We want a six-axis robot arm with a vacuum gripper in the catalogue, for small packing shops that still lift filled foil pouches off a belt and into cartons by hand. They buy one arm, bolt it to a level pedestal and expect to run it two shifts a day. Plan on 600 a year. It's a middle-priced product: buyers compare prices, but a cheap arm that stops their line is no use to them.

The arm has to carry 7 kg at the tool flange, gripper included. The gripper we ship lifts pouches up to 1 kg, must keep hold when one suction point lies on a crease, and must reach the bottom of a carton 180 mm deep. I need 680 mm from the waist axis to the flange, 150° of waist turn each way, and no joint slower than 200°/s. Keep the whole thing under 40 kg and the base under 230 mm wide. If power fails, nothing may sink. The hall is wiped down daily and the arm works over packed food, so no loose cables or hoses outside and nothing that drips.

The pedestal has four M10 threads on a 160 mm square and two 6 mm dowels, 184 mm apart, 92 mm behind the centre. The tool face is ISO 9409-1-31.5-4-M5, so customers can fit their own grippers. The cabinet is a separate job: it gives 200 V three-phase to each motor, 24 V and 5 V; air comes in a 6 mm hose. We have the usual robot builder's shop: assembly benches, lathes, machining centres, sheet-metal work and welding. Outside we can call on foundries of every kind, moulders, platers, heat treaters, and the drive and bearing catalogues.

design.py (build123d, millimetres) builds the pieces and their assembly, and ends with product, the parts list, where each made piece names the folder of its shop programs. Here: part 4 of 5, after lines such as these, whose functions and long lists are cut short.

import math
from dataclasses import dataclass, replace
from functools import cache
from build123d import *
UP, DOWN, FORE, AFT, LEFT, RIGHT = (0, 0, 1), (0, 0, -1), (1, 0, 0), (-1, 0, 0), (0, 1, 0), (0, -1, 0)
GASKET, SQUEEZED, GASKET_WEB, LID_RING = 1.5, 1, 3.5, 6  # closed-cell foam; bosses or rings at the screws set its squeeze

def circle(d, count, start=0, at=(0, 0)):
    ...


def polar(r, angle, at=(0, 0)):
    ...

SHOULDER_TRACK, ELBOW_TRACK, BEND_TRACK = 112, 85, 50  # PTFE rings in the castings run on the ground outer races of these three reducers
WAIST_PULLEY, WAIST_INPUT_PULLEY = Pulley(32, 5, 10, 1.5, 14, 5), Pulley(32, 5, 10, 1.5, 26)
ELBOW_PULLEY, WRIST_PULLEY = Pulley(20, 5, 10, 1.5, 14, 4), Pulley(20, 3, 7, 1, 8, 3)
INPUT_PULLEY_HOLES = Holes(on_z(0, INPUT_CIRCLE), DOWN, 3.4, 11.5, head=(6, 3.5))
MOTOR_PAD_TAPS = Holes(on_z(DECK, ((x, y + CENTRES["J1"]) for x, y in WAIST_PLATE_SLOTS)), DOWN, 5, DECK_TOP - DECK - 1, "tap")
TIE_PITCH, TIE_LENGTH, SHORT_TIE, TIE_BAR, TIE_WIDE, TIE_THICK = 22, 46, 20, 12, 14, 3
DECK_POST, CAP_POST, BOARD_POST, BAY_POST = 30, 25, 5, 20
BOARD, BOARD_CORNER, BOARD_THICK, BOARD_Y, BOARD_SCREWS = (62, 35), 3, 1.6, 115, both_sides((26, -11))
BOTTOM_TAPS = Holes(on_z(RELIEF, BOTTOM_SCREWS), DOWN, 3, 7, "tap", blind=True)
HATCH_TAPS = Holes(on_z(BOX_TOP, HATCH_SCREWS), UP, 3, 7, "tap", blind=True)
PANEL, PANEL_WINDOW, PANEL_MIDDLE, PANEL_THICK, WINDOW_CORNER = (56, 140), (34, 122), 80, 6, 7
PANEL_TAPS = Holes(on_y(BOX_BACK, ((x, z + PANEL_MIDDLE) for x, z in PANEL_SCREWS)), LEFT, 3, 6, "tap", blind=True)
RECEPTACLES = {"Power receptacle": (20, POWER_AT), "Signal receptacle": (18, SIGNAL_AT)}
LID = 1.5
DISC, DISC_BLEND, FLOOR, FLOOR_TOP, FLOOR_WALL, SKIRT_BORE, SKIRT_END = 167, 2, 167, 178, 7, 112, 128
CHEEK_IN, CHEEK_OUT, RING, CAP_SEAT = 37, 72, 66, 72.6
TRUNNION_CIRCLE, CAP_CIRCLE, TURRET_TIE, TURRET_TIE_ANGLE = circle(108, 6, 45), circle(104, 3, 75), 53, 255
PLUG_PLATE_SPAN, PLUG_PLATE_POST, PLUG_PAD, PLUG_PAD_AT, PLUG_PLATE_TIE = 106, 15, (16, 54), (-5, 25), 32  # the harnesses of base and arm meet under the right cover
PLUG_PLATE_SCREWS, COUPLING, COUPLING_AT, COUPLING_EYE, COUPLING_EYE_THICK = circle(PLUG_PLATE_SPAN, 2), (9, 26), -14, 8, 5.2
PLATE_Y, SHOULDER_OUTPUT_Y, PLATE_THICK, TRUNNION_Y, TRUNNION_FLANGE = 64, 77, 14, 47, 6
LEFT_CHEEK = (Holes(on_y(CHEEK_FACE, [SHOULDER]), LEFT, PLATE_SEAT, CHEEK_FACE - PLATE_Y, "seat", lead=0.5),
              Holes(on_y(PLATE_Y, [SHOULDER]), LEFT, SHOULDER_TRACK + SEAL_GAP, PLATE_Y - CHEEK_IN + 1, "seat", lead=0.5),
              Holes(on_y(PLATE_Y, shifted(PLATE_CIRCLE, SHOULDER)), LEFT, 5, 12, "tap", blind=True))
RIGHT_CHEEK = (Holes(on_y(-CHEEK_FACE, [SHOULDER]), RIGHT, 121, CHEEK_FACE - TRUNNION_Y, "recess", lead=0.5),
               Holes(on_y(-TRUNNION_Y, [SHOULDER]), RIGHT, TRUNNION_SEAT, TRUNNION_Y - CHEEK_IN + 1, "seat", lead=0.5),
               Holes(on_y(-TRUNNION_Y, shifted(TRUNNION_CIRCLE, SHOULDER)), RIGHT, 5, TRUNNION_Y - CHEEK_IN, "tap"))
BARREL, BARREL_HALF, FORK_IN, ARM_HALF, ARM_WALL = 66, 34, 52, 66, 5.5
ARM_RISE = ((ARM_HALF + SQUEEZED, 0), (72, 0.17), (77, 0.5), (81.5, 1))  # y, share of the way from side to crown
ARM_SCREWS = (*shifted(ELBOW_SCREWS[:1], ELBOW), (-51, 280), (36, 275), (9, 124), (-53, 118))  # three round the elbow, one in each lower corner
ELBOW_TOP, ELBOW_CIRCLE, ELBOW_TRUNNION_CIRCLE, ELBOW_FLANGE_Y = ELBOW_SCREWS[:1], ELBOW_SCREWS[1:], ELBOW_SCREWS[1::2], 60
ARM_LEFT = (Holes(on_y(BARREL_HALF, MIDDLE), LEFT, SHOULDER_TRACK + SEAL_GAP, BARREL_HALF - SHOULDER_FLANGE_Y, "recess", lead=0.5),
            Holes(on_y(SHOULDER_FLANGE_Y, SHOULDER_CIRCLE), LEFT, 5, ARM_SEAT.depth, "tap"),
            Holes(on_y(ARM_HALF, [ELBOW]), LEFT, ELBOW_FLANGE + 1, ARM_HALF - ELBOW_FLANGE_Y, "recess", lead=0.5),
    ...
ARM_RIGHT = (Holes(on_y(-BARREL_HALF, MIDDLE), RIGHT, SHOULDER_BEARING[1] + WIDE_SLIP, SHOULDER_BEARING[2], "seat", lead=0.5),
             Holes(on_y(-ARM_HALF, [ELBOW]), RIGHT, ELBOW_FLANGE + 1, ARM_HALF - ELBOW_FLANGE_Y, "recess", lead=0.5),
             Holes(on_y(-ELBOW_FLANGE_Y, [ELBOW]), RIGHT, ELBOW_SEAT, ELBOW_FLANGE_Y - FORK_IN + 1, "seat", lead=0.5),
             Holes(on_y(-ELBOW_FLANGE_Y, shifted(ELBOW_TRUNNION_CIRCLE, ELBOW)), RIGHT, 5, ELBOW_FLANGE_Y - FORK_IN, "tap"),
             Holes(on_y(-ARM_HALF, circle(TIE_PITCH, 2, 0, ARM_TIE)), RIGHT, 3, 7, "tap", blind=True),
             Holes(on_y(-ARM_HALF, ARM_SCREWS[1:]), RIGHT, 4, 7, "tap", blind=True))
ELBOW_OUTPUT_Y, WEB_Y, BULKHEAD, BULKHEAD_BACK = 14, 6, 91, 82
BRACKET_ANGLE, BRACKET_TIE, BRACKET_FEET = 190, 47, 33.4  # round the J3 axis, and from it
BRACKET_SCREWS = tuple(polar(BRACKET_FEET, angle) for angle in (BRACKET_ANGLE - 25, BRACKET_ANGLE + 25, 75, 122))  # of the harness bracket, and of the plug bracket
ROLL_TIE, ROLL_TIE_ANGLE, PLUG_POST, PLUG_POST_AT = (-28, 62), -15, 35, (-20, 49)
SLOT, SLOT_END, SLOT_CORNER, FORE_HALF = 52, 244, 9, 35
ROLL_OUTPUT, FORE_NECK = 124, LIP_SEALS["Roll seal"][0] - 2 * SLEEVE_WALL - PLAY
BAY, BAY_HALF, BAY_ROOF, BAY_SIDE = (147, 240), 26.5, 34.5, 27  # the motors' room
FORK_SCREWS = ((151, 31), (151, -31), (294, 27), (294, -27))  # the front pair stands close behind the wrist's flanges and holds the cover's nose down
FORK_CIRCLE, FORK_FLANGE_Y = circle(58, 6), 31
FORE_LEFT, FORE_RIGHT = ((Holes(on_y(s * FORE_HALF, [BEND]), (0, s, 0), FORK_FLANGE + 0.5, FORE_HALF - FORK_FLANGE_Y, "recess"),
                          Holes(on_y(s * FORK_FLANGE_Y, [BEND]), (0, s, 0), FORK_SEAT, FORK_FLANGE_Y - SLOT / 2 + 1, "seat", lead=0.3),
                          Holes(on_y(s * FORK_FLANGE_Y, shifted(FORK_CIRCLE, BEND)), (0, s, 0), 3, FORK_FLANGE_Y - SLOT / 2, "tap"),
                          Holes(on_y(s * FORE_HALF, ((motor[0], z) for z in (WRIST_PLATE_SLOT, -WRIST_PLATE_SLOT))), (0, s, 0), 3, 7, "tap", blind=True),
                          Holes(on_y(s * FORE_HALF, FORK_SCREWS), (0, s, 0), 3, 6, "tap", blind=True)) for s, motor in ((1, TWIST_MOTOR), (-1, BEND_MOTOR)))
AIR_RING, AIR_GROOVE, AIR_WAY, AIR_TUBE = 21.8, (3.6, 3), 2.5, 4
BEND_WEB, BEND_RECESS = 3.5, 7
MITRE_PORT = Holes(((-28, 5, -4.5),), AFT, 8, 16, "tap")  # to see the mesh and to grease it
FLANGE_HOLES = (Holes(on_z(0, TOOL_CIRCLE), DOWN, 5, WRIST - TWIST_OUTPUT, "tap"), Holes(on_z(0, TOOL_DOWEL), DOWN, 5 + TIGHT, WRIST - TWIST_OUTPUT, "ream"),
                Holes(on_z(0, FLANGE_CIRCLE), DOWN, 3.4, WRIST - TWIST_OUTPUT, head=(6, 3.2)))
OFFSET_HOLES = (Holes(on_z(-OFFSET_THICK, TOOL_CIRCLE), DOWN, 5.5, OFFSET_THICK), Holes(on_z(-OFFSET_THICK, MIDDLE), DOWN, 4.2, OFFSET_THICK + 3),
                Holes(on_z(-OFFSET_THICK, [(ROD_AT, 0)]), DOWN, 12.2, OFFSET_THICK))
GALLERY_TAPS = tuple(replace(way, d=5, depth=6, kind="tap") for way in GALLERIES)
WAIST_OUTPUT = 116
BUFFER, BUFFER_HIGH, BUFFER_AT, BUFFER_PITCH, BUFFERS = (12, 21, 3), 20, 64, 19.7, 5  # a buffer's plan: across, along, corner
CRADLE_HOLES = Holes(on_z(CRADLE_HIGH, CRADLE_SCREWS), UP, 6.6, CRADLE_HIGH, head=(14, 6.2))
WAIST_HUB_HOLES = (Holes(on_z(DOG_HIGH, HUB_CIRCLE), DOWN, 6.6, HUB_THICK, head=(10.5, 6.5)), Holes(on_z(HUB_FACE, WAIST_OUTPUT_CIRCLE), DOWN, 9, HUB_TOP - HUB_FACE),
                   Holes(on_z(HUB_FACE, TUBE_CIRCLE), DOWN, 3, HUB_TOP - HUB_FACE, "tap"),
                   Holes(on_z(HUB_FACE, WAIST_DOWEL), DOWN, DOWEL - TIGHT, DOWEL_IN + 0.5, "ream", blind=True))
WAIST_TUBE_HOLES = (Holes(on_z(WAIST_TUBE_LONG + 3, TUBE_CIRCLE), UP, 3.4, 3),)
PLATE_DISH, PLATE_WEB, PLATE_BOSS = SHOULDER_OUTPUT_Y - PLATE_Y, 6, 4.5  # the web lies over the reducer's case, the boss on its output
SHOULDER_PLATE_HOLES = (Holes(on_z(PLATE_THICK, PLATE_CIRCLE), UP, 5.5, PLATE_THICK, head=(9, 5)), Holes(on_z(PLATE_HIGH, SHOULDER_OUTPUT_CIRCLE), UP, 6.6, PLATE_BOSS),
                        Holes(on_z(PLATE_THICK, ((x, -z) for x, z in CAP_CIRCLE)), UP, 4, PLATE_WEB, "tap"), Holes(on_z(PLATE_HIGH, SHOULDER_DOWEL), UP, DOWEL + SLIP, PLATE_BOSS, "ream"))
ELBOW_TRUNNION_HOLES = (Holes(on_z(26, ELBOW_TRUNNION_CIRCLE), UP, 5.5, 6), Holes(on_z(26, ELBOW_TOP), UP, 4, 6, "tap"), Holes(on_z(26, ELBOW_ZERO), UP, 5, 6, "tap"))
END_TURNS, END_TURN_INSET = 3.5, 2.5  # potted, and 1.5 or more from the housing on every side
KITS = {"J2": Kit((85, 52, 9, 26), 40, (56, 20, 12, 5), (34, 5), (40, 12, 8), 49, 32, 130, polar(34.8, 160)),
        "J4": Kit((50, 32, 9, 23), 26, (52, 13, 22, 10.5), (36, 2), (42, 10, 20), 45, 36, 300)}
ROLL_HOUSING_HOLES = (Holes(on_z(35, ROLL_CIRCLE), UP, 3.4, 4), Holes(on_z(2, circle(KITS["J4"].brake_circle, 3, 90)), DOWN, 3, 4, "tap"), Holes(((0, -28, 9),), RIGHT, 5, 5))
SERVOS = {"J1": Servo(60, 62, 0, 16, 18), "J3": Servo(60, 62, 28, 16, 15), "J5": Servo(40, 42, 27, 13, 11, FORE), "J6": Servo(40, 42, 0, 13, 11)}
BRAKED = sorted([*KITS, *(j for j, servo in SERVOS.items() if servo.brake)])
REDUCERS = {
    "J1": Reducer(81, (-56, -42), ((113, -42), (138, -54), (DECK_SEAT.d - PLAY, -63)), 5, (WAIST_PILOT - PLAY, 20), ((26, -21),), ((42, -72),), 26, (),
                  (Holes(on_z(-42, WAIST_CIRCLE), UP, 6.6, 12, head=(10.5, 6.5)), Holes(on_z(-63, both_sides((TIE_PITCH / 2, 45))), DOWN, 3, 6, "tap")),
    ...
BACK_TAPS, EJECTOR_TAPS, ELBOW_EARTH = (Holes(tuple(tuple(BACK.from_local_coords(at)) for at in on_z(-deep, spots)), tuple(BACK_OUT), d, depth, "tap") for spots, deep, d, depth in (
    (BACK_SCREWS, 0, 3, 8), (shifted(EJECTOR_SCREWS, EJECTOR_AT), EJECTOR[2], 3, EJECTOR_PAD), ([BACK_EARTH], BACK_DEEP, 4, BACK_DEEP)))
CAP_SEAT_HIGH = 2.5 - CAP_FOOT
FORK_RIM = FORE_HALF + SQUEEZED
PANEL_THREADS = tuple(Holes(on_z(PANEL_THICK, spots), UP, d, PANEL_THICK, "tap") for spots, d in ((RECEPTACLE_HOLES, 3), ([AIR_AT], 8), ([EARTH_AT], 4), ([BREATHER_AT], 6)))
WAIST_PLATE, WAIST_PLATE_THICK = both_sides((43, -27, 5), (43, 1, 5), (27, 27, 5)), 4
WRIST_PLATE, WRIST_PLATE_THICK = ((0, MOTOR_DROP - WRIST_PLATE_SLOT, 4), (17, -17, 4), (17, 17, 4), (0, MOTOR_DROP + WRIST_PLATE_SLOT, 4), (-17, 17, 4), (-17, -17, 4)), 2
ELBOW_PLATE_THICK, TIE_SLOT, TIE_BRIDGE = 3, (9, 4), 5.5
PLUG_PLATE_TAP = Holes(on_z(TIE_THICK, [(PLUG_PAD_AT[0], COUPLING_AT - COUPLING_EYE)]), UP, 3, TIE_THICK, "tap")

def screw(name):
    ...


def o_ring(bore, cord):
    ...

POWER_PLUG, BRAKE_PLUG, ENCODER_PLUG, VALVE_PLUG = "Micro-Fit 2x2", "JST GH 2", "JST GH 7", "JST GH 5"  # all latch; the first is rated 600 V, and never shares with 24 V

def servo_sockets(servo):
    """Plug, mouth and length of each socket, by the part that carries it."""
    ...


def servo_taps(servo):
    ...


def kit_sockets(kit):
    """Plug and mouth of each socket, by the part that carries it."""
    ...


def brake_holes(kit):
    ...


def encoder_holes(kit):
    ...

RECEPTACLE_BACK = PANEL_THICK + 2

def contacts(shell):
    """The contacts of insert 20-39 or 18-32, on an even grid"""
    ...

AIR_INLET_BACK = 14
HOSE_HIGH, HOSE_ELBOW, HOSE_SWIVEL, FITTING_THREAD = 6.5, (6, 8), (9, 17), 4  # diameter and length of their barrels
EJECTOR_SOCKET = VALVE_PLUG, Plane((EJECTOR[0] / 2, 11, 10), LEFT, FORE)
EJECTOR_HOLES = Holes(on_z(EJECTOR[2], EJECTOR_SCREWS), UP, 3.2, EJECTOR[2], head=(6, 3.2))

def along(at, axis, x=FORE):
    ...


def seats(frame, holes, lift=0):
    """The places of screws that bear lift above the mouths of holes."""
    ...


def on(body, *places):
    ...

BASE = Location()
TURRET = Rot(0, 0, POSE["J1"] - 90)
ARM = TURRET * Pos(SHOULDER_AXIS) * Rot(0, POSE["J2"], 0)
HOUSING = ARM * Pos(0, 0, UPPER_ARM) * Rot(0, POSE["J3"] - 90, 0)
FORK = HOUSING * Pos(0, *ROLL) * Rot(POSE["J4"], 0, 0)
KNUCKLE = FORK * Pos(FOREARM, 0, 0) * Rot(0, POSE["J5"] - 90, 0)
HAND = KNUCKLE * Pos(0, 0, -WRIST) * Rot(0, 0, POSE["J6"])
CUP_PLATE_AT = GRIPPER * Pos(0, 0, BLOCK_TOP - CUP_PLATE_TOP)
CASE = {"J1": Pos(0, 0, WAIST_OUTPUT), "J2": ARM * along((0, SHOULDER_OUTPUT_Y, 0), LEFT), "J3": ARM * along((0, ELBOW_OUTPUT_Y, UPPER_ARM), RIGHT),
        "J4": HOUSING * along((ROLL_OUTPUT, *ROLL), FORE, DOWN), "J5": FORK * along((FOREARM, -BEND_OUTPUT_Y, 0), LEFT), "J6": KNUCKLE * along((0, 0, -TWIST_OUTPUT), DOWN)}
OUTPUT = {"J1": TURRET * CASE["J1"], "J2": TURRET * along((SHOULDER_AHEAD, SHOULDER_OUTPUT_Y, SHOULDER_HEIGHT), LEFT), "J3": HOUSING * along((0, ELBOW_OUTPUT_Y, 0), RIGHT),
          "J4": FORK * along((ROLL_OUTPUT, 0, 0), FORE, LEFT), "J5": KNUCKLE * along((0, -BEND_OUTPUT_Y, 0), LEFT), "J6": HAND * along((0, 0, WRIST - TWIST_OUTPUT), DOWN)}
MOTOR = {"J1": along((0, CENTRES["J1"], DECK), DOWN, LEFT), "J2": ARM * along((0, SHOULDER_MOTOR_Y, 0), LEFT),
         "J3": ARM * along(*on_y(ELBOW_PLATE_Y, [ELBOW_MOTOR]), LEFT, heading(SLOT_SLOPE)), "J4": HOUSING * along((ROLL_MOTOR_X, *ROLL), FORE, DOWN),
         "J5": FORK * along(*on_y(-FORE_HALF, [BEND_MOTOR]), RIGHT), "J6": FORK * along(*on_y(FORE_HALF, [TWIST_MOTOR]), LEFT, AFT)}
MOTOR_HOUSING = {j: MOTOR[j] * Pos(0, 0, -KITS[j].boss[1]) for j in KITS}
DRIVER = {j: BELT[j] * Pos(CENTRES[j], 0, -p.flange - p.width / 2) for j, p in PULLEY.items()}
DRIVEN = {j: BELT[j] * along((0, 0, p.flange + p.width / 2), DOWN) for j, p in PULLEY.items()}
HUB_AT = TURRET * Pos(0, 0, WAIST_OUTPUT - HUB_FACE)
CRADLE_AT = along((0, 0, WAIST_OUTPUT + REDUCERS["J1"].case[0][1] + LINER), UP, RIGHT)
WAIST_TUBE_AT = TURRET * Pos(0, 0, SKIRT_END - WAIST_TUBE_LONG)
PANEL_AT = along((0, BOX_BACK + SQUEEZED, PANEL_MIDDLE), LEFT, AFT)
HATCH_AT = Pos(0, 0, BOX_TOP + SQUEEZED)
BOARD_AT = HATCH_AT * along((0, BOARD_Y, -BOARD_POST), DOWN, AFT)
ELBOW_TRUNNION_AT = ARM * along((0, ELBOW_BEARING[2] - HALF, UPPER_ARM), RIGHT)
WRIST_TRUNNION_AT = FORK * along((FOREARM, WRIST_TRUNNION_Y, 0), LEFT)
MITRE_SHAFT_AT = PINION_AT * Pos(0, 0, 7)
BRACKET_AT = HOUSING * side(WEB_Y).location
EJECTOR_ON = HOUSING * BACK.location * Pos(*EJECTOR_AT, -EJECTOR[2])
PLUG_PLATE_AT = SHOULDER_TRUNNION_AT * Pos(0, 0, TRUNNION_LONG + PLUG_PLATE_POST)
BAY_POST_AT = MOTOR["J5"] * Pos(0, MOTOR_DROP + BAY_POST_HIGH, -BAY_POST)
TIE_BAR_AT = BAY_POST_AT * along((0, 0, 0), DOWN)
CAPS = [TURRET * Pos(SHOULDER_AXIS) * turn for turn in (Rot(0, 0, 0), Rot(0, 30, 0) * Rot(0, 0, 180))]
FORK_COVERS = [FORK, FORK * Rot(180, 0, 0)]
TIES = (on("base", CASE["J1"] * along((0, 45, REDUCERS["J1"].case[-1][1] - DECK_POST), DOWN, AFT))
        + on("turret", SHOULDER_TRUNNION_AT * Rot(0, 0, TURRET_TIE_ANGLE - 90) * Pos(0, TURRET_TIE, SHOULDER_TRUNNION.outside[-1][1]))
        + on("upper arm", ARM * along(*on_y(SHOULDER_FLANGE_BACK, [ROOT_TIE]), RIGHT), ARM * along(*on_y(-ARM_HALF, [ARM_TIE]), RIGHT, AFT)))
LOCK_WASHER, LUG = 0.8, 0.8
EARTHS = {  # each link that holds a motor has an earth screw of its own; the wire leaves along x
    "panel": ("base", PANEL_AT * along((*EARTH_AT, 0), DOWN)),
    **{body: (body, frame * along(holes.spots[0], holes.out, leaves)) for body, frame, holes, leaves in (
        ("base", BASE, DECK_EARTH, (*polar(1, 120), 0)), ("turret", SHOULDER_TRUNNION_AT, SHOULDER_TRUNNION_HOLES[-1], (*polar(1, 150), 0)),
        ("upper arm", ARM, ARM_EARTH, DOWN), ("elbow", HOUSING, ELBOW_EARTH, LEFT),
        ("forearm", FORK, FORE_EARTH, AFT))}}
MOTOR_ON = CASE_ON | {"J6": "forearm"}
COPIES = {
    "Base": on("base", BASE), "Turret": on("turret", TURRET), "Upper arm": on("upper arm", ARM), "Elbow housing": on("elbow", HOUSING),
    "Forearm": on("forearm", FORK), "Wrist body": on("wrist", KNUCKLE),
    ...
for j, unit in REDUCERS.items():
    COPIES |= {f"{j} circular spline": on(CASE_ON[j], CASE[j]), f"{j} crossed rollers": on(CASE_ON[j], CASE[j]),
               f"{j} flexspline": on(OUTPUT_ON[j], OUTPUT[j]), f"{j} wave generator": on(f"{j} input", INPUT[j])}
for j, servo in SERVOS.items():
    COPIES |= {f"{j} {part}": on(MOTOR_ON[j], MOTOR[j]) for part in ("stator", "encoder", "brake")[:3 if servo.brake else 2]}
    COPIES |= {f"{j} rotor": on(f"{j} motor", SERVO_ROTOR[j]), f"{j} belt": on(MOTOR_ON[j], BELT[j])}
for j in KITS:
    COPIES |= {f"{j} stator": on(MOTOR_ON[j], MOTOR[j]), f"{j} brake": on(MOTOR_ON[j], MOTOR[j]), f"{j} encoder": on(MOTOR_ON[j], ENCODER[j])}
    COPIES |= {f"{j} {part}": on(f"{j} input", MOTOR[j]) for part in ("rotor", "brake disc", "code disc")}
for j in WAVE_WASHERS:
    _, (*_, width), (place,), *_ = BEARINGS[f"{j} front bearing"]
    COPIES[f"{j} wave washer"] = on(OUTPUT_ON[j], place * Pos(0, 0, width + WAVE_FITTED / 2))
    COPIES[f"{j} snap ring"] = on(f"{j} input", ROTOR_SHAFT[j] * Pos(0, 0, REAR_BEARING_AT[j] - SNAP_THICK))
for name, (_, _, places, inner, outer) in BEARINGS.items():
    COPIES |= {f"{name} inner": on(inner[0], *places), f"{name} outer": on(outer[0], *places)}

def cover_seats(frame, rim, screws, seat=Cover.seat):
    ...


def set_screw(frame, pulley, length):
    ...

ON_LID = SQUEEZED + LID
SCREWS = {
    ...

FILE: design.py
    "Waist stop screw": ("ISO4762 M6x45", on("base", *seats(CRADLE_AT, CRADLE_HOLES, -CRADLE_HOLES.head[1]))),
    "J1 output screw": ("ISO4762 M8x25", on("turret", *seats(OUTPUT["J1"], REDUCERS["J1"].output_holes[0], SKIRT_END - WAIST_OUTPUT))),
    "Waist hub screw": ("ISO4762 M6x20", on("turret", *seats(HUB_AT, WAIST_HUB_HOLES[0], -WAIST_HUB_HOLES[0].head[1]))),
    "Waist tube screw": ("ISO4762 M3x10", on("turret", *seats(WAIST_TUBE_AT, WAIST_TUBE_HOLES[0]))),
    "Input pulley screw": ("ISO4762 M3x16", on("J1 input", *seats(DRIVEN["J1"], INPUT_PULLEY_HOLES, -INPUT_PULLEY_HOLES.head[1]))),
    "Waist plate screw": ("ISO4762 M5x12", on("base", *seats(BASE, MOTOR_PAD_TAPS, WAIST_PLATE_THICK))),
    "Large motor screw": ("ISO7380 M5x10", on("base", *seats(MOTOR["J1"], servo_taps(SERVOS["J1"]), WAIST_PLATE_THICK)) + on("upper arm", *seats(MOTOR["J3"], servo_taps(SERVOS["J3"]), ELBOW_PLATE_THICK))),
    "Small motor screw": ("ISO7380 M4x8", on("forearm", *(at for j in ("J5", "J6") for at in seats(MOTOR[j], servo_taps(SERVOS[j]), WRIST_PLATE_THICK)))),
    "J2 case screw": ("ISO4762 M5x60", on("upper arm", *seats(CASE["J2"], REDUCERS["J2"].case_holes[0], -6))),
    "J2 output screw": ("ISO7380 M6x16", on("turret", *seats(OUTPUT["J2"], REDUCERS["J2"].output_holes[0], PLATE_BOSS))),
    "Shoulder plate screw": ("ISO4762 M5x20", on("turret", *seats(TURRET, LEFT_CHEEK[2], PLATE_THICK - SHOULDER_PLATE_HOLES[0].head[1]))),
    "Trunnion screw": ("ISO4762 M5x14", on("turret", *seats(TURRET, RIGHT_CHEEK[2], TRUNNION_FLANGE)) + on("upper arm", *seats(ARM, ARM_RIGHT[3], TRUNNION_FLANGE))),

    "J3 case screw": ("ISO4762 M5x14", on("upper arm", *seats(ARM, ARM_LEFT[4], ARM_HALF - ELBOW_FLANGE_Y))),
    "J3 output screw": ("ISO4762 M6x20", on("elbow", *seats(OUTPUT["J3"], REDUCERS["J3"].output_holes[0], ELBOW_OUTPUT_Y - WEB_Y))),
    "Elbow plate screw": ("ISO4762 M4x10", on("upper arm", *seats(ARM, ARM_LEFT[5], ELBOW_PLATE_THICK))),
    "J4 case screw": ("ISO4762 M3x35", on("elbow", *seats(CASE["J4"], REDUCERS["J4"].case_holes[0], -3))),
    "J4 output screw": ("ISO4762 M4x30", on("forearm", *seats(OUTPUT["J4"], REDUCERS["J4"].output_holes[0], BAY[0] - ROLL_OUTPUT))),
    "Fork screw": ("ISO4762 M3x8", on("forearm", *(at for holes in (FORE_RIGHT, FORE_LEFT) for at in seats(FORK, holes[2], FORE_HALF - FORK_FLANGE_Y)))),
    "J5 output screw": ("ISO4762 M4x10", on("wrist", *seats(OUTPUT["J5"], REDUCERS["J5"].output_holes[0], BEND_WEB))),
    "Wrist plate screw": ("ISO7380 M3x8", on("forearm", *(at for holes in (FORE_RIGHT, FORE_LEFT) for at in seats(FORK, holes[3], WRIST_PLATE_THICK)))),
    "J6 case screw": ("ISO4762 M2.5x16", on("wrist", *seats(CASE["J6"], REDUCERS["J6"].case_holes[0]))),
    "J6 output screw": ("ISO4762 M3x10", on("hand", *seats(HAND, FLANGE_HOLES[2], -FLANGE_HOLES[2].head[1]))),
    "Tool screw": ("ISO4762 M5x12", on("hand", *seats(HAND, OFFSET_HOLES[0]))),
    "Brake screw": ("ISO4762 M3x12", [(MOTOR_ON[j], at) for j, kit in KITS.items() for at in seats(MOTOR[j], brake_holes(kit)[0], -brake_holes(kit)[0].head[1])]),
    "Encoder screw": ("ISO4762 M2.5x10", [(MOTOR_ON[j], at) for j, kit in KITS.items() for at in seats(MOTOR[j], encoder_holes(kit), -encoder_holes(kit).head[1])]),
    "Waist set screw": ("ISO4026 M5x10", on("J1 motor", set_screw(DRIVER["J1"], WAIST_PULLEY, 10))),
    "Elbow set screw": ("ISO4026 M4x6", [(body, set_screw(at, ELBOW_PULLEY, 6)) for body, at in COPIES["Elbow pulley"]]),
    "Wrist set screw": ("ISO4026 M3x4", [(body, set_screw(at, WRIST_PULLEY, 4)) for body, at in COPIES["Wrist pulley"]]),
    "Grease plug": ("ISO4026 M8x8", on("wrist", *seats(KNUCKLE, MITRE_PORT, -1.5))),
    "Gallery plug": ("ISO4026 M5x5", on("hand", *(at for holes in GALLERY_TAPS for at in seats(CUP_PLATE_AT, holes)))),
    "Zero plug": ("ISO4026 M5x5", on("upper arm", *seats(ELBOW_TRUNNION_AT, ELBOW_TRUNNION_HOLES[2]))),
    "Tie plate screw": ("ISO7380 M3x8", [(body, tie * Pos(*at, TIE_THICK)) for body, tie in TIES for at in circle(TIE_PITCH, 2)]),
    "Bay post screw": ("ISO7380 M3x8", on("forearm", BAY_POST_AT * Pos(0, 0, BAY_POST + WRIST_PLATE_THICK), TIE_BAR_AT * Pos(0, 0, TIE_THICK))),
    "Bracket screw": ("ISO7380 M3x8", on("elbow", *(BRACKET_AT * Pos(*at, TIE_THICK) for at in BRACKET_SCREWS))),
    "Plug plate screw": ("ISO7380 M3x8", on("turret", *seats(PLUG_PLATE_AT, PLUG_PLATE_TAP, COUPLING_EYE_THICK), *(PLUG_PLATE_AT * Pos(*at, TIE_THICK) for at in PLUG_PLATE_SCREWS))),
    "Ejector screw": ("ISO4762 M3x20", on("elbow", *seats(EJECTOR_ON, EJECTOR_HOLES, -EJECTOR_HOLES.head[1]))),
    "Receptacle screw": ("ISO4762 M3x8", on("base", *seats(PANEL_AT, PANEL_THREADS[0], 2.5))),
    "Earth screw": ("ISO7380 M4x6", [(body, at * Pos(0, 0, LOCK_WASHER + LUG)) for body, at in EARTHS.values()]),
    "Panel screw": ("ISO7380 M3x12", on("base", *seats(BASE, PANEL_TAPS, SQUEEZED + PANEL_THICK))),
    "Bottom lid screw": ("ISO7380 M3x8", on("base", *seats(BASE, BOTTOM_TAPS, ON_LID))),
    "Battery lid screw": ("ISO7380 M3x8", on("base", *seats(BASE, HATCH_TAPS, ON_LID))),
    "Board screw": ("ISO7380 M3x12", on("base", *(BOARD_AT * along((*at, -BOARD_POST - LID), DOWN) for at in BOARD_SCREWS))),
    "Elbow lid screw": ("ISO7380 M3x8", on("elbow", *seats(HOUSING, BACK_TAPS, ON_LID))),
    "Cover screw": ("ISO7380 M4x8", on("turret", *(at for cap in CAPS for at in cover_seats(cap, CHEEK_OUT, CAP_CIRCLE, CAP_SEAT_HIGH)))
                    + on("upper arm", *(at for s in (1, -1) for at in cover_seats(ARM, s * ARM_RISE[0][0], ARM_SCREWS)))),
    "Fork cover screw": ("ISO7380 M3x8", on("forearm", *(at for cover in FORK_COVERS for at in cover_seats(cover, FORK_RIM, FORK_SCREWS)))),
}
COPIES |= {name: places for name, (_, places) in SCREWS.items()}
O_RINGS = {"Tube ring": (AIR_TUBE, 1.5), "Floor ring": (62, 2), "Flange ring": (17, 1.5)}
SEAL_RINGS = {"J2 seal ring": SHOULDER_TRACK, "J3 seal ring": ELBOW_TRACK, "J5 seal ring": BEND_TRACK}


def copies(name, piece=None):
    """All copies of a piece in their places; screws and O-rings come by their standard sizes."""
    if piece is None:
        piece = screw(SCREWS[name][0]) if name in SCREWS else o_ring(*O_RINGS[name])
    return [place * piece for _, place in COPIES[name]]


# Order of assembly

def named(*items):
    """Copies' names: an item is a piece (all its copies) or (piece, first, last)."""
    spans = [(item, 1, len(COPIES[item])) if isinstance(item, str) else (item[0], item[1], item[-1]) for item in items]
    return [f"{name}-{k}" for name, first, last in spans for k in range(first, last + 1)]


def point(frame, at=(0, 0, 0)):
    return [round(v, 4) for v in (frame * Pos(at)).position]


def way(frame, vector=UP):
    return [round(v, 7) for v in (frame * Pos(vector)).position - frame.position]


def place_of(copy):
    name, _, k = copy.rpartition("-")
    return COPIES[name][int(k) - 1][1]


def put(*items, by=30):
    """A step: the copies come along the first one's own z, from that far off."""
    names = named(*items)
    return {"put": names, "from": way(place_of(names[0]), UP if by > 0 else DOWN), "travel": abs(by)}


def group(name, steps, frame, *moves):
    """Built on the bench, then brought in; the moves lead out from its place, in frame."""
    return [{"group": name, "steps": steps}, {"put": [f"@{name}"], "path": [way(frame, move) for move in moves]}]


def reducer(j):
    return [f"{j} {part}" for part in ("circular spline", "crossed rollers", "flexspline", "wave generator")]


def rings(name, *k):
    return [(f"{name} {part}", *k) if k else f"{name} {part}" for part in ("inner", "outer")]


def stretched(name):
    return {"put": named(name), "in_place": "wound"}  # an endless belt is slipped on while its motor is loose, a seal ring is folded or rolled into its groove


def earthed(link, by=8):
    k = list(EARTHS).index(link) + 1
    return [put(("Earth lock washer", k), by=by), put(("Earth screw", k), by=by)]


def keyed(key, pulley, grub, by):
    return [put(key, by=10), put(pulley, by=by), put(grub)]


def servo_group(j, plate, screws, key, pulley, grub, travel, *more):
    parts = [f"{j} {part}" for part in ("stator", "rotor", "encoder", "brake") if f"{j} {part}" in COPIES]
    steps = [put(*parts), {"put": named(plate), "from": way(MOTOR[j]), "travel": 30}, put(screws), *keyed(key, pulley, grub, 30), *more]
    return group(f"{j} servo", steps, MOTOR[j], (0, 0, travel))


def brake_steps(j, k):
    return [put(f"{j} brake", f"{j} brake disc", by=-90), put(("Brake screw", 3 * k - 2, 3 * k), by=80),
            put(f"{j} encoder", f"{j} code disc", by=-70), put(("Encoder screw", 2 * k - 1, 2 * k), by=70)]


def drive_group(j, joint, inside, outside, *rear):
    """The front bearing is pressed on by its inner ring while the shaft's tail stands on an anvil; the reducer then slides over it."""
    rotor = [put(f"{joint} shaft"), put(f"{j} rotor", by=70), put(*rings(f"{j} rear bearing"), by=-40), put(f"{j} snap ring", by=-40)]
    gearing = [put(*reducer(j)[:3]), *inside, put(f"{j} wave washer", by=-60), *outside]
    return group(f"{j} drive", [put(f"{joint} housing"), put(f"{j} stator", by=70), *group(f"{j} shaft", rotor, MOTOR[j], (0, 0, 90)),
                                *group(f"{j} seal", [put(f"{joint} seal plate"), put(f"{joint} shaft seal")], MOTOR[j], (0, 0, 70)),
                                put(f"{j} wave generator", by=60), put(*rings(f"{j} front bearing")), *group(f"{j} gearing", gearing, CASE[j], (0, 0, 100)), *rear], CASE[j], (0, 0, 140))


ORDER = [
    put("Base"), put(*reducer("J1"), by=140), put("J1 case screw", by=120), put("Stop liner", by=120), put("Waist stop", by=120),
    *(put(("Stop buffer", k + 1), by=120) for k in range(2 * BUFFERS)), put("Stop cradle", by=120), put("Waist stop screw", by=120), put(("Blanking plug", 7)), *earthed("base"),
    put("Waist input pulley", by=-60), put("Input pulley screw", by=60),
    *servo_group("J1", "Waist motor plate", ("Large motor screw", 1, 4), ("Large key", 1), "Waist pulley", "Waist set screw", 140), put("Waist plate screw", by=70), stretched("J1 belt"),
    put("Deck spacer", by=70), put(("Tie plate", 1)), put(("Tie plate screw", 1, 2)), put("Waist seal"),
    *group("turret", [put("Turret"), put("Waist sleeve", by=-50), *group("hub", [put("Waist hub"), put(("Output dowel", 1), by=-30), put("Hub dowel")], BASE, (0, 0, -30)), put("Waist hub screw")], BASE, (0, 0, 80)),
    put("J1 output screw", by=85), put("Waist tube", by=160), put("Waist tube screw", by=70), put("Panel gasket"), put(("Lid ring", 1, 8)),
    *group("panel", [put("Connector panel"), put(*RECEPTACLES), put("Receptacle screw"), put("Breather"), put("Air inlet"), *earthed("panel")], PANEL_AT, (0, 0, 30)), put("Panel screw"),
    *group("floor plug", [put("Floor plug"), stretched("Floor ring")], BASE, (0, 0, 15)),
    *group("upper arm", [put("Upper arm"), {"put": named(("Tie plate", 2)), "path": [way(ARM, move) for move in ((0, -2, 0), (0, 0, -60), (0, -80, 0))]}, put(("Tie plate screw", 5, 6), by=80),
                         put(*rings("Shoulder bearing"))], ARM, (0, 0, 150)),
    stretched("J2 seal ring"), *drive_group("J2", "Shoulder", [], [put(("Output dowel", 2))], *brake_steps("J2", 1)), put("J2 case screw", by=70),
    put("Shoulder plate"), put("Shoulder plate screw"), put("J2 output screw"),
    put("Shoulder trunnion", by=60), put(("Trunnion screw", 1, 6), by=40), put("Cover spacer", by=40),
    {"put": named("Short tie plate"), "path": [way(TURRET, move) for move in ((0, 0, 30), (0, -40, 0))]}, put(("Tie plate screw", 3, 4)), *earthed("turret"),
    *group("elbow", [put("Elbow housing"), put(("Output dowel", 3), by=-45), {"put": named("Harness bracket"), "path": [way(BRACKET_AT, move) for move in ((0, 0, 3), (*polar(-35, BRACKET_ANGLE), 0), (0, 0, 70))]},
                     *group("plug bracket", [put("Plug bracket"), put("Plug post")], BRACKET_AT, (0, 0, 4), (15, -48, 0), (0, 0, 70)),
                     put("Bracket screw", by=70), put(*rings("Elbow bearing")), stretched("J3 seal ring")], ARM, (0, 0, 150)),
    *group("J3 gearing", [put(*reducer("J3")), *keyed(("Large key", 3), ("Elbow pulley", 2), ("Elbow set screw", 2), -30)], CASE["J3"], (0, 0, -70)),
    put("J3 case screw"), put("J3 output screw", by=110), put("Elbow trunnion", by=40), put(("Trunnion screw", 7, 11)), put("Zero plug"),
    put(("Tie plate", 3)), put(("Tie plate screw", 7, 8)), *earthed("upper arm"), *earthed("elbow"), put("Plug plate spacer"),
    *group("plug plate", [put("Plug plate"), put("Hose coupling"), put(("Plug plate screw", 1))], PLUG_PLATE_AT, (0, 0, 30)), put(("Plug plate screw", 2, 3)),
    *servo_group("J3", "Elbow motor plate", ("Large motor screw", 5, 8), ("Large key", 2), ("Elbow pulley", 1), ("Elbow set screw", 1), 130), put("Elbow plate screw"), stretched("J3 belt"),
    *drive_group("J4", "Roll", [put("Roll bore seal", by=40)], [put("Roll tube", by=95), put(("Output dowel", 4))], *brake_steps("J4", 2)), put("J4 case screw", by=65), put("Roll seal"),
    *group("forearm", [put("Forearm"), put("Roll sleeve", by=-30)], FORK, (40, 0, 0)), put("J4 output screw", by=45), put(("Blanking plug", 1, 6), by=15), *earthed("forearm"),
    *group("wrist", [put("Wrist body"), put(("Output dowel", 5), by=-20), stretched("J5 seal ring"), *group("tube", [put("Vacuum tube"), put("Tube bush", by=-20)], KNUCKLE, (0, 0, -100))], KNUCKLE, (0, 0, -90)),
    *group("J5 gearing", [put(*reducer("J5")), *keyed(("Small key", 2), ("Wrist pulley", 2), ("Wrist set screw", 2), -20)], CASE["J5"], (0, 0, -40)),
    put(("Fork screw", 1, 6)), put("J5 output screw", by=65), put(*rings("Wrist bearing")), put("Inner union seal", by=-30), put("Outer union seal"),
    *group("mitre cartridge", [put("Wrist trunnion"), *group("mitre shaft", [put("Mitre shaft"), put(*rings("Mitre bearing", 2), by=-35)], WRIST_TRUNNION_AT, (0, 0, 40)),
                               put(*rings("Mitre bearing", 1), by=-20), {"put": named(("Small key", 5)), "path": [way(MITRE_SHAFT_AT, move) for move in ((-3, 0, 0), (0, 0, -20))]}, put("Mitre pinion", by=-20),
                               put(("Hose elbow", 1)), *keyed(("Small key", 4), ("Wrist pulley", 4), ("Wrist set screw", 4), -20), put("Pinion shim", by=-35)], WRIST_TRUNNION_AT, (0, 0, 40)),
    put(("Fork screw", 7, 12)),
    *group("J6 gearing", [put(*reducer("J6")), put(("Small key", 6), by=10), put("Mitre wheel", by=-20), put("Wheel shim", by=-70)], CASE["J6"], (0, 0, 90)), put("J6 case screw"), put("Grease plug", by=15),
    *group("flange", [put("Tool flange"), put("Tube ring")], HAND, (0, 0, -20)), put("J6 output screw"),
    *servo_group("J5", ("Wrist motor plate", 1), ("Small motor screw", 1, 4), ("Small key", 1), ("Wrist pulley", 1), ("Wrist set screw", 1), 90, put("Bay post", by=-8), put(("Bay post screw", 1)),
                 put("Tie bar", by=20), put(("Bay post screw", 2), by=70)), put(("Wrist plate screw", 1, 2)), stretched("J5 belt"),
    *group("ejector", [put("Ejector"), put(("Hose elbow", 2)), put("Hose swivel")], EJECTOR_ON, (0, 0, 45)), put("Ejector screw"),
    *servo_group("J6", ("Wrist motor plate", 2), ("Small motor screw", 5, 8), ("Small key", 3), ("Wrist pulley", 3), ("Wrist set screw", 3), 90), put(("Wrist plate screw", 3, 4)), stretched("J6 belt"),
    put("Battery gasket"), put(("Lid ring", 9, 12), by=15),
    *group("battery", [put("Battery lid"), put("Board screw"), put("Board spacer"), put("Battery board"), put("Board nut")], HATCH_AT, (0, 0, 35)), put("Battery lid screw", by=15),
    put("Bottom gasket"), put(("Lid ring", 13, 22)), put("Bottom lid"), put("Bottom lid screw"), put("Elbow gasket"), put(("Lid ring", 23, 26)), put("Elbow lid"), put("Elbow lid screw"),
    *(step for k, cap in enumerate(CAPS, 1) for step in (put(("Shoulder gasket", k)), {"put": named(("Shoulder cover", k)), "from": way(cap, LEFT), "travel": 30}, put(("Cover screw", 3 * k - 2, 3 * k)))),
    put(("Arm gasket", 1), by=-30), {"put": named("Left arm cover"), "from": way(ARM, LEFT), "travel": 30}, put(("Cover screw", 7, 11)),
    put(("Arm gasket", 2)), {"put": named("Right arm cover"), "from": way(ARM, RIGHT), "travel": 30}, put(("Cover screw", 12, 16)),
    *(step for k, cover in enumerate(FORK_COVERS, 1) for step in (put(("Fork gasket", k)), {"put": named(("Fork cover", k)), "from": way(cover, LEFT), "travel": 30}, put(("Fork cover screw", 4 * k - 3, 4 * k)))),
    *group("gripper", [put("Cup plate"), *(put(("Gallery plug", k)) for k in range(1, 7)), put(("Sealing washer", 1, 4)), put("Banjo screw"), put(("Sealing washer", 5, 8), by=-20),
                       put("Stem", by=-20), *(step for k in range(1, 5) for step in group(f"nipple {k}", [put(("Cup nipple", k)), put(("Restrictor", k))], HAND, (0, 0, -30))), put("Suction cup", by=-20),
                       *group("rod", [put("Rod"), put("Rod plug"), put(("Collar", 1), by=-30), put(("Collar", 2), by=-30)], HAND, (0, 0, 30)),
                       *group("offset plate", [put("Offset plate"), put("Flange dowel"), put("Channel strip", by=-10)], HAND, (0, 0, 30)), put("Ring nut"), put("Flange ring")], HAND, (0, 0, -20)),
    put("Tool screw"),
]


# Wiring
# The cabinet is left out. It holds the mains fuses and each motor's overload trip. Its two-channel stop circuit, which the gate of the robot's fence
# opens too, ramps all axes down (stop category 1), then cuts the amplifiers, drops the brakes and shorts the windings through resistors.
# That short also falls in when the power fails. It stops J1, but only slows J6 under a load that hangs off the flange axis; neither has a brake.
#   Power receptacle:  six amplifiers, 200 V three-phase, 0.6 to 4.1 A, each to its stator; earth to the servos' frames and five links; 24 V 0.3 A to each of four brakes
#   Signal receptacle: 5 V 0.6 A and one RS-485 bus to the six encoders, each with its address; 24 V 0.05 A to the ejector's two valves and its vacuum switch
#   Battery board:     3.6 V, microamps, and its return to the encoders' turn counters; neither passes a receptacle
# The harnesses part at plug pairs under the right shoulder cover and behind the elbow's lid. Across the joints the wires lie loose, without a sleeve:
# on the stretch along the axis J1 twists them 1360 degrees a metre and J4 900, where the thickest wire bears 2500 and the bus pair 1500.
# Across J1 and J4 each hose is tied on one side only and ends in a swivel on the other, so it turns instead of twisting.
PHASES = {"J1": (22, 2.6), "J2": (20, 4.1), "J3": (22, 2.6), "J4": (26, 1.4), "J5": (26, 0.6), "J6": (26, 0.6)}  # AWG, amps
VALVE_NETS = {"24V": "brown", "24V return": "blue", "Suction": "black", "Blow-off": "grey", "Vacuum switch": "white"}
ENCODER_NETS, BUS = ("5V", "0V", "SD+", "SD-", "VBAT", "VBAT return", "screen"), {"SD+": "violet", "SD-": "brown", "screen": "black"}
NETS = {  # AWG, insulation and colour, amps
    "PE": (20, "green-yellow", 0), "5V": (24, "orange", 0.6), "0V": (24, "grey", 0.6), "VBAT": (26, "pink", 0.01), "VBAT return": (26, "white", 0.01),
    **{f"{j} {phase}": (awg, f"600 V {colour}", amps) for j, (awg, amps) in PHASES.items() for phase, colour in zip("UVW", ("red", "white", "black"))},
    **{f"{j} brake{pole}": (26, f"600 V {colour}", 0.3) for j in BRAKED for pole, colour in zip("+-", ("yellow", "blue"))},
    **{net: (26, colour, 0.05) for net, colour in VALVE_NETS.items()}}
HOSE, BUS_CABLE = {"kind": "PU hose 4x2.5", "d": 4}, {"kind": "2x0.05 screened twisted-pair torsion robot cable", "d": 1.2}


def phases(*joints):
    return [f"{j} {phase}" for j in joints for phase in "UVW"]


def brakes(*joints):
    return [f"{j} brake{pole}" for j in joints for pole in "+-"]


# An end is its place and its nets, pin by pin.

def end(nets, copy, by, frame, at=(0, 0, 0), out=UP, **more):
    return {"on": copy, "by": by, "at": point(frame, at), "out": way(frame, out)} | more, list(nets)


def plugged(nets, copy, plug, mouth, **more):
    frame = place_of(copy) * mouth.location
    return end(nets, copy, plug, frame, row=way(frame, FORE), keyed="a numbered sleeve on its branch", **more)


def motor_ends(j, **more):
    nets = {"stator": phases(j) + ([] if j in KITS else ["PE"]), "brake": brakes(j), "encoder": ENCODER_NETS}
    sockets = kit_sockets(KITS[j]) if j in KITS else servo_sockets(SERVOS[j])
    return {f"{j} {part}": plugged(nets[part], f"{j} {part}-1", plug, mouth, **more) for part, (plug, mouth, *_) in sockets.items()}


def earth_ends(*links):
    washers = dict(zip(EARTHS, named("Earth lock washer")))
    return {f"{link} earth": end(["PE"], washers[link], "ring M4", EARTHS[link][1], (0, 0, LOCK_WASHER), FORE, row=way(EARTHS[link][1])) for link in links}


def soldered(nets, name):
    frame, shell = place_of(f"{name}-1"), RECEPTACLES[name][0]
    return end(nets, f"{name}-1", "solder", frame, (0, 0, -RECEPTACLE_BACK), DOWN, keyed=f"shell size {shell}",
               pins={str(n): point(frame, (*at, -RECEPTACLE_BACK)) for n, at in enumerate(contacts(shell), 1)})


def pushed_in(copy, at, out, **more):
    return end([], copy, "fitting", place_of(copy), at, out, **more)


def halves(pairs, copy, frame, out, other="", **more):
    """This harness's half of each plug pair; the other half is in the other harness, or in one of the pair's own name."""
    return {name: end(nets, copy, plug, frame, at, out, row=way(frame, LEFT), mates=f"{other or name.capitalize()}.{name}", keyed="no two housings here are alike", **more) for name, (plug, at, nets) in pairs.items()}


def hold(frame, at, lying, tie=None):
    return {"at": point(frame, at), "along": way(frame, lying)} | ({"tie": tie} if tie else {})


def tied(plate, length, bundle):
    return hold(place_of(plate), (0, length, TIE_THICK + bundle / 2), LEFT, plate)


def splices(body, frame, at, lying):
    """A crimp in a sleeve for each net that branches."""
    return hold(frame, at, lying) | {"by": "splice", "body": body}, [*ENCODER_NETS, "PE"]


def harness(name, after, ends, holds, runs, hose=()):
    """Joins the ends that share a net: two directly, more through the splices."""
    def pin(at, net):
        return str(ends[at][1].index(net) + 1)

    def legs(net):
        stops = [at for at, (_, nets) in ends.items() if net in nets and at != "splices"]
        return [(stops[0], "splices"), *(("splices", at) for at in stops[1:])] if len(stops) > 2 else zip(stops, stops[1:])
    wires = [[net, f"{a}.{pin(a, net)}", f"{b}.{pin(b, net)}", f"AWG{28 if b.endswith('encoder') else awg} flex PTFE {colour}", amps] for net, (awg, colour, amps) in NETS.items() for a, b in legs(net)]
    cables = [BUS_CABLE | {"from": a, "to": b, "cores": [[net, pin(a, net), pin(b, net), colour, 0.02] for net, colour in BUS.items()]} for a, b in legs("SD+")]
    return {"name": name, "after": after, "ends": {at: place for at, (place, _) in ends.items()}, "holds": holds, "runs": runs, "wires": wires,
            "cables": cables + ([HOSE | dict(zip(("from", "to"), hose))] if hose else [])}


def past(frame, *places):
    return [point(frame, at) for at in places]


ON_PAD, BY_POST = TIE_THICK + 3.6, 6.8  # the middle of a pair, which is tied to the plug plate or to the plug post; these ties are not drawn
SHOULDER_PAIRS = {name: (plug, (PLUG_PAD_AT[0], y, ON_PAD), nets) for name, plug, y, nets in (
    ("arm signals", "DF11 2x6", 0, [*ENCODER_NETS, *VALVE_NETS]), ("small motors", "Micro-Fit 2x5", 17, phases("J4", "J5", "J6")),
    ("large motors", "Micro-Fit 2x4", 32.5, [*phases("J2", "J3"), "PE"]), ("brakes", "Nano-Fit 2x4", 45.5, brakes(*BRAKED)))}
WRIST_PAIRS, ROLL_PAIRS = ({name: (plug, (PLUG_POST_AT[0] + s * BY_POST, y, PLUG_POST_AT[1]), nets) for name, plug, y, nets in pairs} for s, pairs in (
    (-1, (("wrist signals", "DF11 2x5", -16.5, [*ENCODER_NETS, *brakes("J5")]), ("wrist motors", "Micro-Fit 2x4", -30.5, [*phases("J5", "J6"), "PE"]))),
    (1, (("roll signals", "DF11 2x6", -17, [*ENCODER_NETS, *brakes("J4")]), ("roll motor", POWER_PLUG, -29, phases("J4"))))))
PLATE_ON, EJECTOR_IN, J5_IN = {"after": "Plug plate screw-3"}, {"after": "Ejector screw-1"}, {"after": "J5 belt-1"}
COUPLING_MOUTHS = [((s * COUPLING[1] / 2, 0, COUPLING[0] / 2), (s, 0, 0)) for s in (-1, 1)]

# The base's harness comes in with the panel; its plugs go up the waist tube one by one, and are led into the neck through the turret's open floor.
BASE_HARNESS = harness(
    "Base", "Waist tube screw-1",
    {"power": soldered([*phases(*PHASES), "PE", *brakes(*BRAKED)], "Power receptacle"), "signal": soldered(["5V", "0V", *BUS, *VALVE_NETS], "Signal receptacle"),
     "battery": ({"board": "Battery board-1", "ref": "J1"}, ["VBAT", "VBAT return"]), "splices": splices("base", BASE, (-16, 143, 88), DOWN),
     **earth_ends("panel", "base", "turret"), **motor_ends("J1"), **halves(SHOULDER_PAIRS, "Plug plate-1", PLUG_PLATE_AT, AFT, "Arm", **PLATE_ON),
     "air": pushed_in("Air inlet-1", (0, 0, -AIR_INLET_BACK), DOWN, after="Panel screw-1"), "coupling": pushed_in("Hose coupling-1", *COUPLING_MOUTHS[0], **PLATE_ON)},
    {"panel": hold(BASE, (-6, 144, 52), DOWN), "base": tied("Tie plate-1", TIE_LENGTH, 8), "turret": tied("Short tie plate-1", SHORT_TIE, 9), "fan": hold(PLUG_PLATE_AT, (-34, -33, -1), (-0.5, 1, 0.3))},
    [["power", 110, "panel"], ["signal", 70, "panel"], ["splices", 42, "panel"], ["panel earth", 80, "panel"], ["battery", 120, "splices"], ["J1 encoder", 90, "splices"], ["J1 stator", 130, [22, 138, 120], "panel"],
     ["panel", 80, [-4, 136, 20], "base"], ["base", 90, "base earth"], ["turret", 55, "turret earth"],
     ["base", 355, [0, 25, 12], [-3, 0, 45], [-3, 0, 130], point(TURRET, (3, -35, 162)), "turret"],
     ["air", 415, [14, 135, 17], [22, 105, 12], [20, 30, 12], [5, 0, 45], [5, 0, 130], point(TURRET, (10, -35, 162)), "turret"],
     ["turret", 42, "fan"], ["turret", 78, point(PLUG_PLATE_AT, (-31, -32, 6)), "coupling"], *(["fan", round(y + 50), name] for name, (_, (_, y, _), _) in SHOULDER_PAIRS.items())],
    ("air", "coupling"))

# The arm's harness is laid from the open window of the elbow's motor: one end down and out through the shoulder trunnion, the other in through the elbow trunnion.
ARM_HARNESS = harness(
    "Arm", "Earth screw-5",
    {**halves(SHOULDER_PAIRS, "Plug plate-1", PLUG_PLATE_AT, FORE, "Base", **PLATE_ON), "splices": splices("upper arm", ARM, (-32, -28, 104), RIGHT),
     **motor_ends("J2"), **motor_ends("J3", after="J3 belt-1"), **earth_ends("upper arm", "elbow"),
     **halves(ROLL_PAIRS, "Plug post-1", HOUSING, DOWN, **J5_IN), **halves(WRIST_PAIRS, "Plug post-1", HOUSING, DOWN, "Forearm", **J5_IN),
     "valve": plugged(VALVE_NETS, "Ejector-1", *EJECTOR_SOCKET, **EJECTOR_IN), "coupling": pushed_in("Hose coupling-1", *COUPLING_MOUTHS[1], **PLATE_ON),
     "supply": pushed_in("Hose elbow-2", (-HOSE_ELBOW[1], 0, HOSE_HIGH), AFT)},
    {"fan": hold(PLUG_PLATE_AT, (22, -30, 0), (0, -1, -0.3)), "shoulder": hold(PLUG_PLATE_AT, (PLUG_PAD_AT[0], -PLUG_PLATE_TIE, -4.5), LEFT, "Plug plate-1") | PLATE_ON,
     "arm root": tied("Tie plate-2", TIE_LENGTH, 9), "arm side": tied("Tie plate-3", TIE_LENGTH, 8),
     "shoulder motor": hold(MOTOR["J2"], (*polar(KITS["J2"].brake[0] / 2 + 2.3, 200), -17), DOWN) | {"by": "tape", "on": "J2 brake-1"},
     "elbow": hold(BRACKET_AT, (*polar(BRACKET_TIE, BRACKET_ANGLE), TIE_THICK + 4), (*polar(1, BRACKET_ANGLE - 90), 0), "Harness bracket-1") | EJECTOR_IN},
    [*([name, round(y + 50), "fan"] for name, (_, (_, y, _), _) in SHOULDER_PAIRS.items()), ["fan", 50, point(PLUG_PLATE_AT, (9, -47, -4)), "shoulder"],
     ["coupling", 95, *past(PLUG_PLATE_AT, (28, -30, 8), (12, -51, 3)), "shoulder"],
     ["shoulder", 165, *past(ARM, (0, -60, 5), (0, -33, 35), (0, -14, 58)), "arm root"],
     ["arm root", 150, *past(ARM, (-20, -11, 62), (-28, -16, 30)), "shoulder motor"], ["shoulder motor", 42, "J2 stator"], ["shoulder motor", 50, "J2 brake"], ["shoulder motor", 78, *past(ARM, (-22, -48, -14), (-6, -46, -32)), "J2 encoder"],
     ["arm root", 55, "splices"], ["arm root", 115, point(ARM, (-14, -52, 124)), "J3 stator"], ["arm root", 115, point(ARM, (-22, -52, 124)), "J3 brake"], ["splices", 100, point(ARM, (-32, -54, 135)), "J3 encoder"],
     ["arm root", 135, *past(ARM, (0, -42, 124), (2, -57, 140), (0, -72, 160)), "arm side"], ["arm side", 40, "upper arm earth"],
     ["arm side", 320, point(ARM, (-5, -72, 285)), *past(HOUSING, (5, -52, -2), (-8, -26, -22), (-32, -6, -30)), "elbow"],
     ["elbow", 32, "supply"], ["elbow", 85, "valve"], ["elbow", 50, "elbow earth"], *(["elbow", 75, name] for name in (*WRIST_PAIRS, *ROLL_PAIRS))],
    ("coupling", "supply"))
# The roll drive is wired on the bench, and its leads go into the elbow ahead of it.
ROLL_HALVES, ROLL_ENDS = halves(ROLL_PAIRS, "Plug post-1", HOUSING, UP, "Arm", **J5_IN), motor_ends("J4")
ROLL_LEADS = (0, END_TURN_INSET - KITS["J4"].stator[0] / 2, ROLL_HOUSING_HOLES[-1].spots[0][2])
ROLL_HALVES["roll motor"][0]["fitted_in_place"] = True  # once its wires are through the motor's housing
ROLL_HARNESSES = [
    harness("Roll motor", "Encoder screw-4", {"roll motor": ROLL_HALVES["roll motor"], "J4 stator": end(phases("J4"), "J4 stator-1", "lead", MOTOR_HOUSING["J4"], ROLL_LEADS, RIGHT)},
            {}, [{"via": ["J4 stator", 135, *past(HOUSING, (45, -34, 56), (0, -30, 72)), "roll motor"], "cover": "sleeve"}]),
    harness("Roll signals", "Encoder screw-4", {"roll signals": ROLL_HALVES["roll signals"], **ROLL_ENDS}, {"fan": hold(HOUSING, (20, -24, 50), (-1, 0, 1))},
            [["J4 encoder", 42, "fan"], ["J4 brake", 38, "fan"], ["fan", 65, "roll signals"]])]
# The forearm's harness goes in at the elbow's window; its small plugs pass the roll tube one by one, before the wrist's motors are in.
FOREARM_HARNESS = harness(
    "Forearm", "Earth screw-6",
    {**halves(WRIST_PAIRS, "Plug post-1", HOUSING, UP, "Arm", **J5_IN), "splices": splices("forearm", FORK, (216, 2, 27), FORE),
     **motor_ends("J5", **J5_IN), **motor_ends("J6", after="J6 belt-1"), **earth_ends("forearm"),
     "vacuum": pushed_in("Hose swivel-1", (-HOSE_SWIVEL[1], 0, HOSE_HIGH), AFT), "union": pushed_in("Hose elbow-1", (-HOSE_ELBOW[1], 0, HOSE_HIGH), AFT, **EJECTOR_IN)},
    {"elbow": hold(BRACKET_AT, (*ROLL_TIE, TIE_THICK + 2.5), (*polar(1, ROLL_TIE_ANGLE), 0), "Plug bracket-1"),
     "forearm": hold(TIE_BAR_AT, (TIE_BAR, 0, TIE_THICK + 3.5), FORE, "Tie bar-1") | EJECTOR_IN,
     "cheek": hold(FORK, (258, FORE_HALF + 2.2, 19), FORE) | {"by": "tape", "on": "Forearm-1"} | EJECTOR_IN},
    [["wrist signals", 50, "elbow"], ["wrist motors", 62, "elbow"], ["elbow", 228, *past(FORK, (35, 0, 2.5), (122, 0, 2.5)), "forearm"], ["vacuum", 224, *past(FORK, (35, 0, -2.5), (122, 0, -2.5)), "forearm"],
     ["forearm", 33, "splices"], ["splices", 65, "forearm earth"], ["forearm", 70, "J5 stator"], ["forearm", 60, "J5 brake"], ["forearm", 70, point(FORK, (200, 15, 23)), "J5 encoder"],
     ["forearm", 80, point(FORK, (215, -36, 20)), "J6 stator"], ["forearm", 75, point(FORK, (204, -28, 18)), "J6 encoder"], ["forearm", 95, *past(FORK, (222, 25, 21), (238, 38, 19)), "cheek"], ["cheek", 56, "union"]],
    ("vacuum", "union"))
HARNESSES = [BASE_HARNESS, ARM_HARNESS, *ROLL_HARNESSES, FOREARM_HARNESS]

WHITE, WHITE_PLASTIC = "#dcdade paint", "#dcdade plastic"
MADE = {
    ("aluminium A356", WHITE): ("Base", "Turret", "Upper arm", "Elbow housing", "Forearm", "Wrist body"),
    ("ABS", WHITE_PLASTIC): ("Shoulder cover", "Left arm cover", "Right arm cover", "Fork cover"),
    ("aluminium 5052-H32", WHITE): ("Bottom lid", "Battery lid", "Elbow lid", "Connector panel"),
    ("foam", "#dcdade rubber"): ("Bottom gasket", "Battery gasket", "Panel gasket", "Elbow gasket", "Shoulder gasket", "Arm gasket", "Fork gasket"),  # closed-cell EPDM, ASTM D1056 2A0: a firmer grade bows the moulded covers
    ("mild steel S235", "zinc steel"): ("Waist motor plate", "Elbow motor plate", "Wrist motor plate"),
    ("structural steel S355", "zinc steel"): ("Tie plate", "Short tie plate", "Tie bar", "Harness bracket", "Plug bracket", "Plug plate"),
    ("steel C45", "blackened steel"): ("Waist hub", "Stop cradle", "Shoulder plate", "Shoulder trunnion"),
    ("alloy steel 42CrMo4", "blackened steel"): ("Waist stop",),
    ("TPU", "#c89632 plastic"): ("Stop buffer",),  # 60 Shore D
    ("stainless steel 420", "stainless steel"): ("Waist sleeve", "Roll sleeve"),
    ("alloy steel 42CrMo4", "chrome"): ("Rod",),  # bought hardened and tempered
    ("steel C45", "steel"): ("Shoulder shaft", "Roll shaft", "Mitre shaft"),
    ("aluminium 6061-T6", "aluminium"): ("Waist pulley", "Waist input pulley", "Elbow pulley", "Wrist pulley", "Shoulder housing", "Elbow trunnion", "Roll housing",
                                         "Shoulder seal plate", "Roll seal plate", "Roll tube", "Wrist trunnion", "Tube bush", "Offset plate", "Stem"),
    ("aluminium 5052-H32", "aluminium"): ("Channel strip",),
    ("aluminium 6061-T6", "black anodised"): ("Cup plate", "Ring nut"),
    ("stainless steel 303", "stainless steel"): ("Tool flange", "Rod plug", "Collar", "Banjo screw", "Cup nipple"),
    ("stainless steel 304", "stainless steel"): ("Vacuum tube", "Stop liner", "Pinion shim", "Wheel shim"),
    ("acetal (POM)", WHITE_PLASTIC): ("Waist tube", "Floor plug"),
    ("FR4", "green plastic"): ("Battery board",),
}
# ratio; rated and peak N m at the joint, the lesser of what motor, belt and reducer give; degrees a second
RATINGS = {"J1": (100, 92, 277, 262.5), "J2": (100, 130, 333, 240), "J3": (100, 67, 157, 300), "J4": (80, 28, 57, 300), "J5": (100, 11, 34, 300), "J6": (50, 5.4, 17, 480)}
GEARING = {"J1": ("size 32, hollow input shaft", (1980, 40, 900, 700)), "J2": ("size 32, long cup", (1640, 40, 590, 480)), "J3": ("size 25, long cup, input shaft", (1040, 20, 370, 290)),
           "J4": ("size 20, flat, hollow", (380, 10, 160, 90)), "J5": ("size 17 flat gear set 60x12.5 in a slim case, input shaft", (185, 5, 65, 55)), "J6": ("size 14, hollow input shaft", (205, 4, 95, 58))}
MOTORS = {"J1": ("AC servo motor 60 mm, 400 W 200 V 1.27 N m 2.6 A, with absolute encoder", {"stator": 880, "rotor": 290, "encoder": 70}),
          "J2": ("frameless AC servo motor 85 mm, 750 W 200 V 1.8 N m 4.1 A, potted with its socket", {"stator": 560, "rotor": 100}),
          "J3": ("AC servo motor 60 mm, 400 W 200 V 1.27 N m 2.6 A, with 24 V brake and safety-rated absolute encoder", {"stator": 880, "rotor": 320, "encoder": 70, "brake": 430}),
          "J4": ("frameless AC servo motor 50 mm, 200 W 200 V 0.5 N m 1.4 A, potted", {"stator": 150, "rotor": 26}),
          "J5": ("AC servo motor 40 mm, 50 W 200 V 0.16 N m 0.6 A, with 24 V brake and absolute encoder", {"stator": 250, "rotor": 70, "encoder": 30, "brake": 190}),
          "J6": ("AC servo motor 40 mm, 50 W 200 V 0.16 N m 0.6 A, with absolute encoder", {"stator": 250, "rotor": 60, "encoder": 30})}
BOUGHT = {  # name in the catalogue, material, finish, grams
    "J2 brake": ("spring-applied brake 56 mm, 24 V 7 W 2 N m", "steel", "blackened steel", 275), "J2 brake disc": ("spring-applied brake 56 mm, 24 V 7 W 2 N m", "steel", "brown plastic", 25),
    "J4 brake": ("spring-applied brake 52 mm, 24 V 5 W 0.6 N m", "steel", "blackened steel", 120), "J4 brake disc": ("spring-applied brake 52 mm, 24 V 5 W 0.6 N m", "steel", "brown plastic", 15),
    "J2 encoder": ("absolute encoder kit 40 mm, 5 V, 17 bit, multi-turn, safety-rated", "PBT-GF30", "black plastic", 20), "J2 code disc": ("absolute encoder kit 40 mm, 5 V, 17 bit, multi-turn, safety-rated", "steel", "steel", 6),
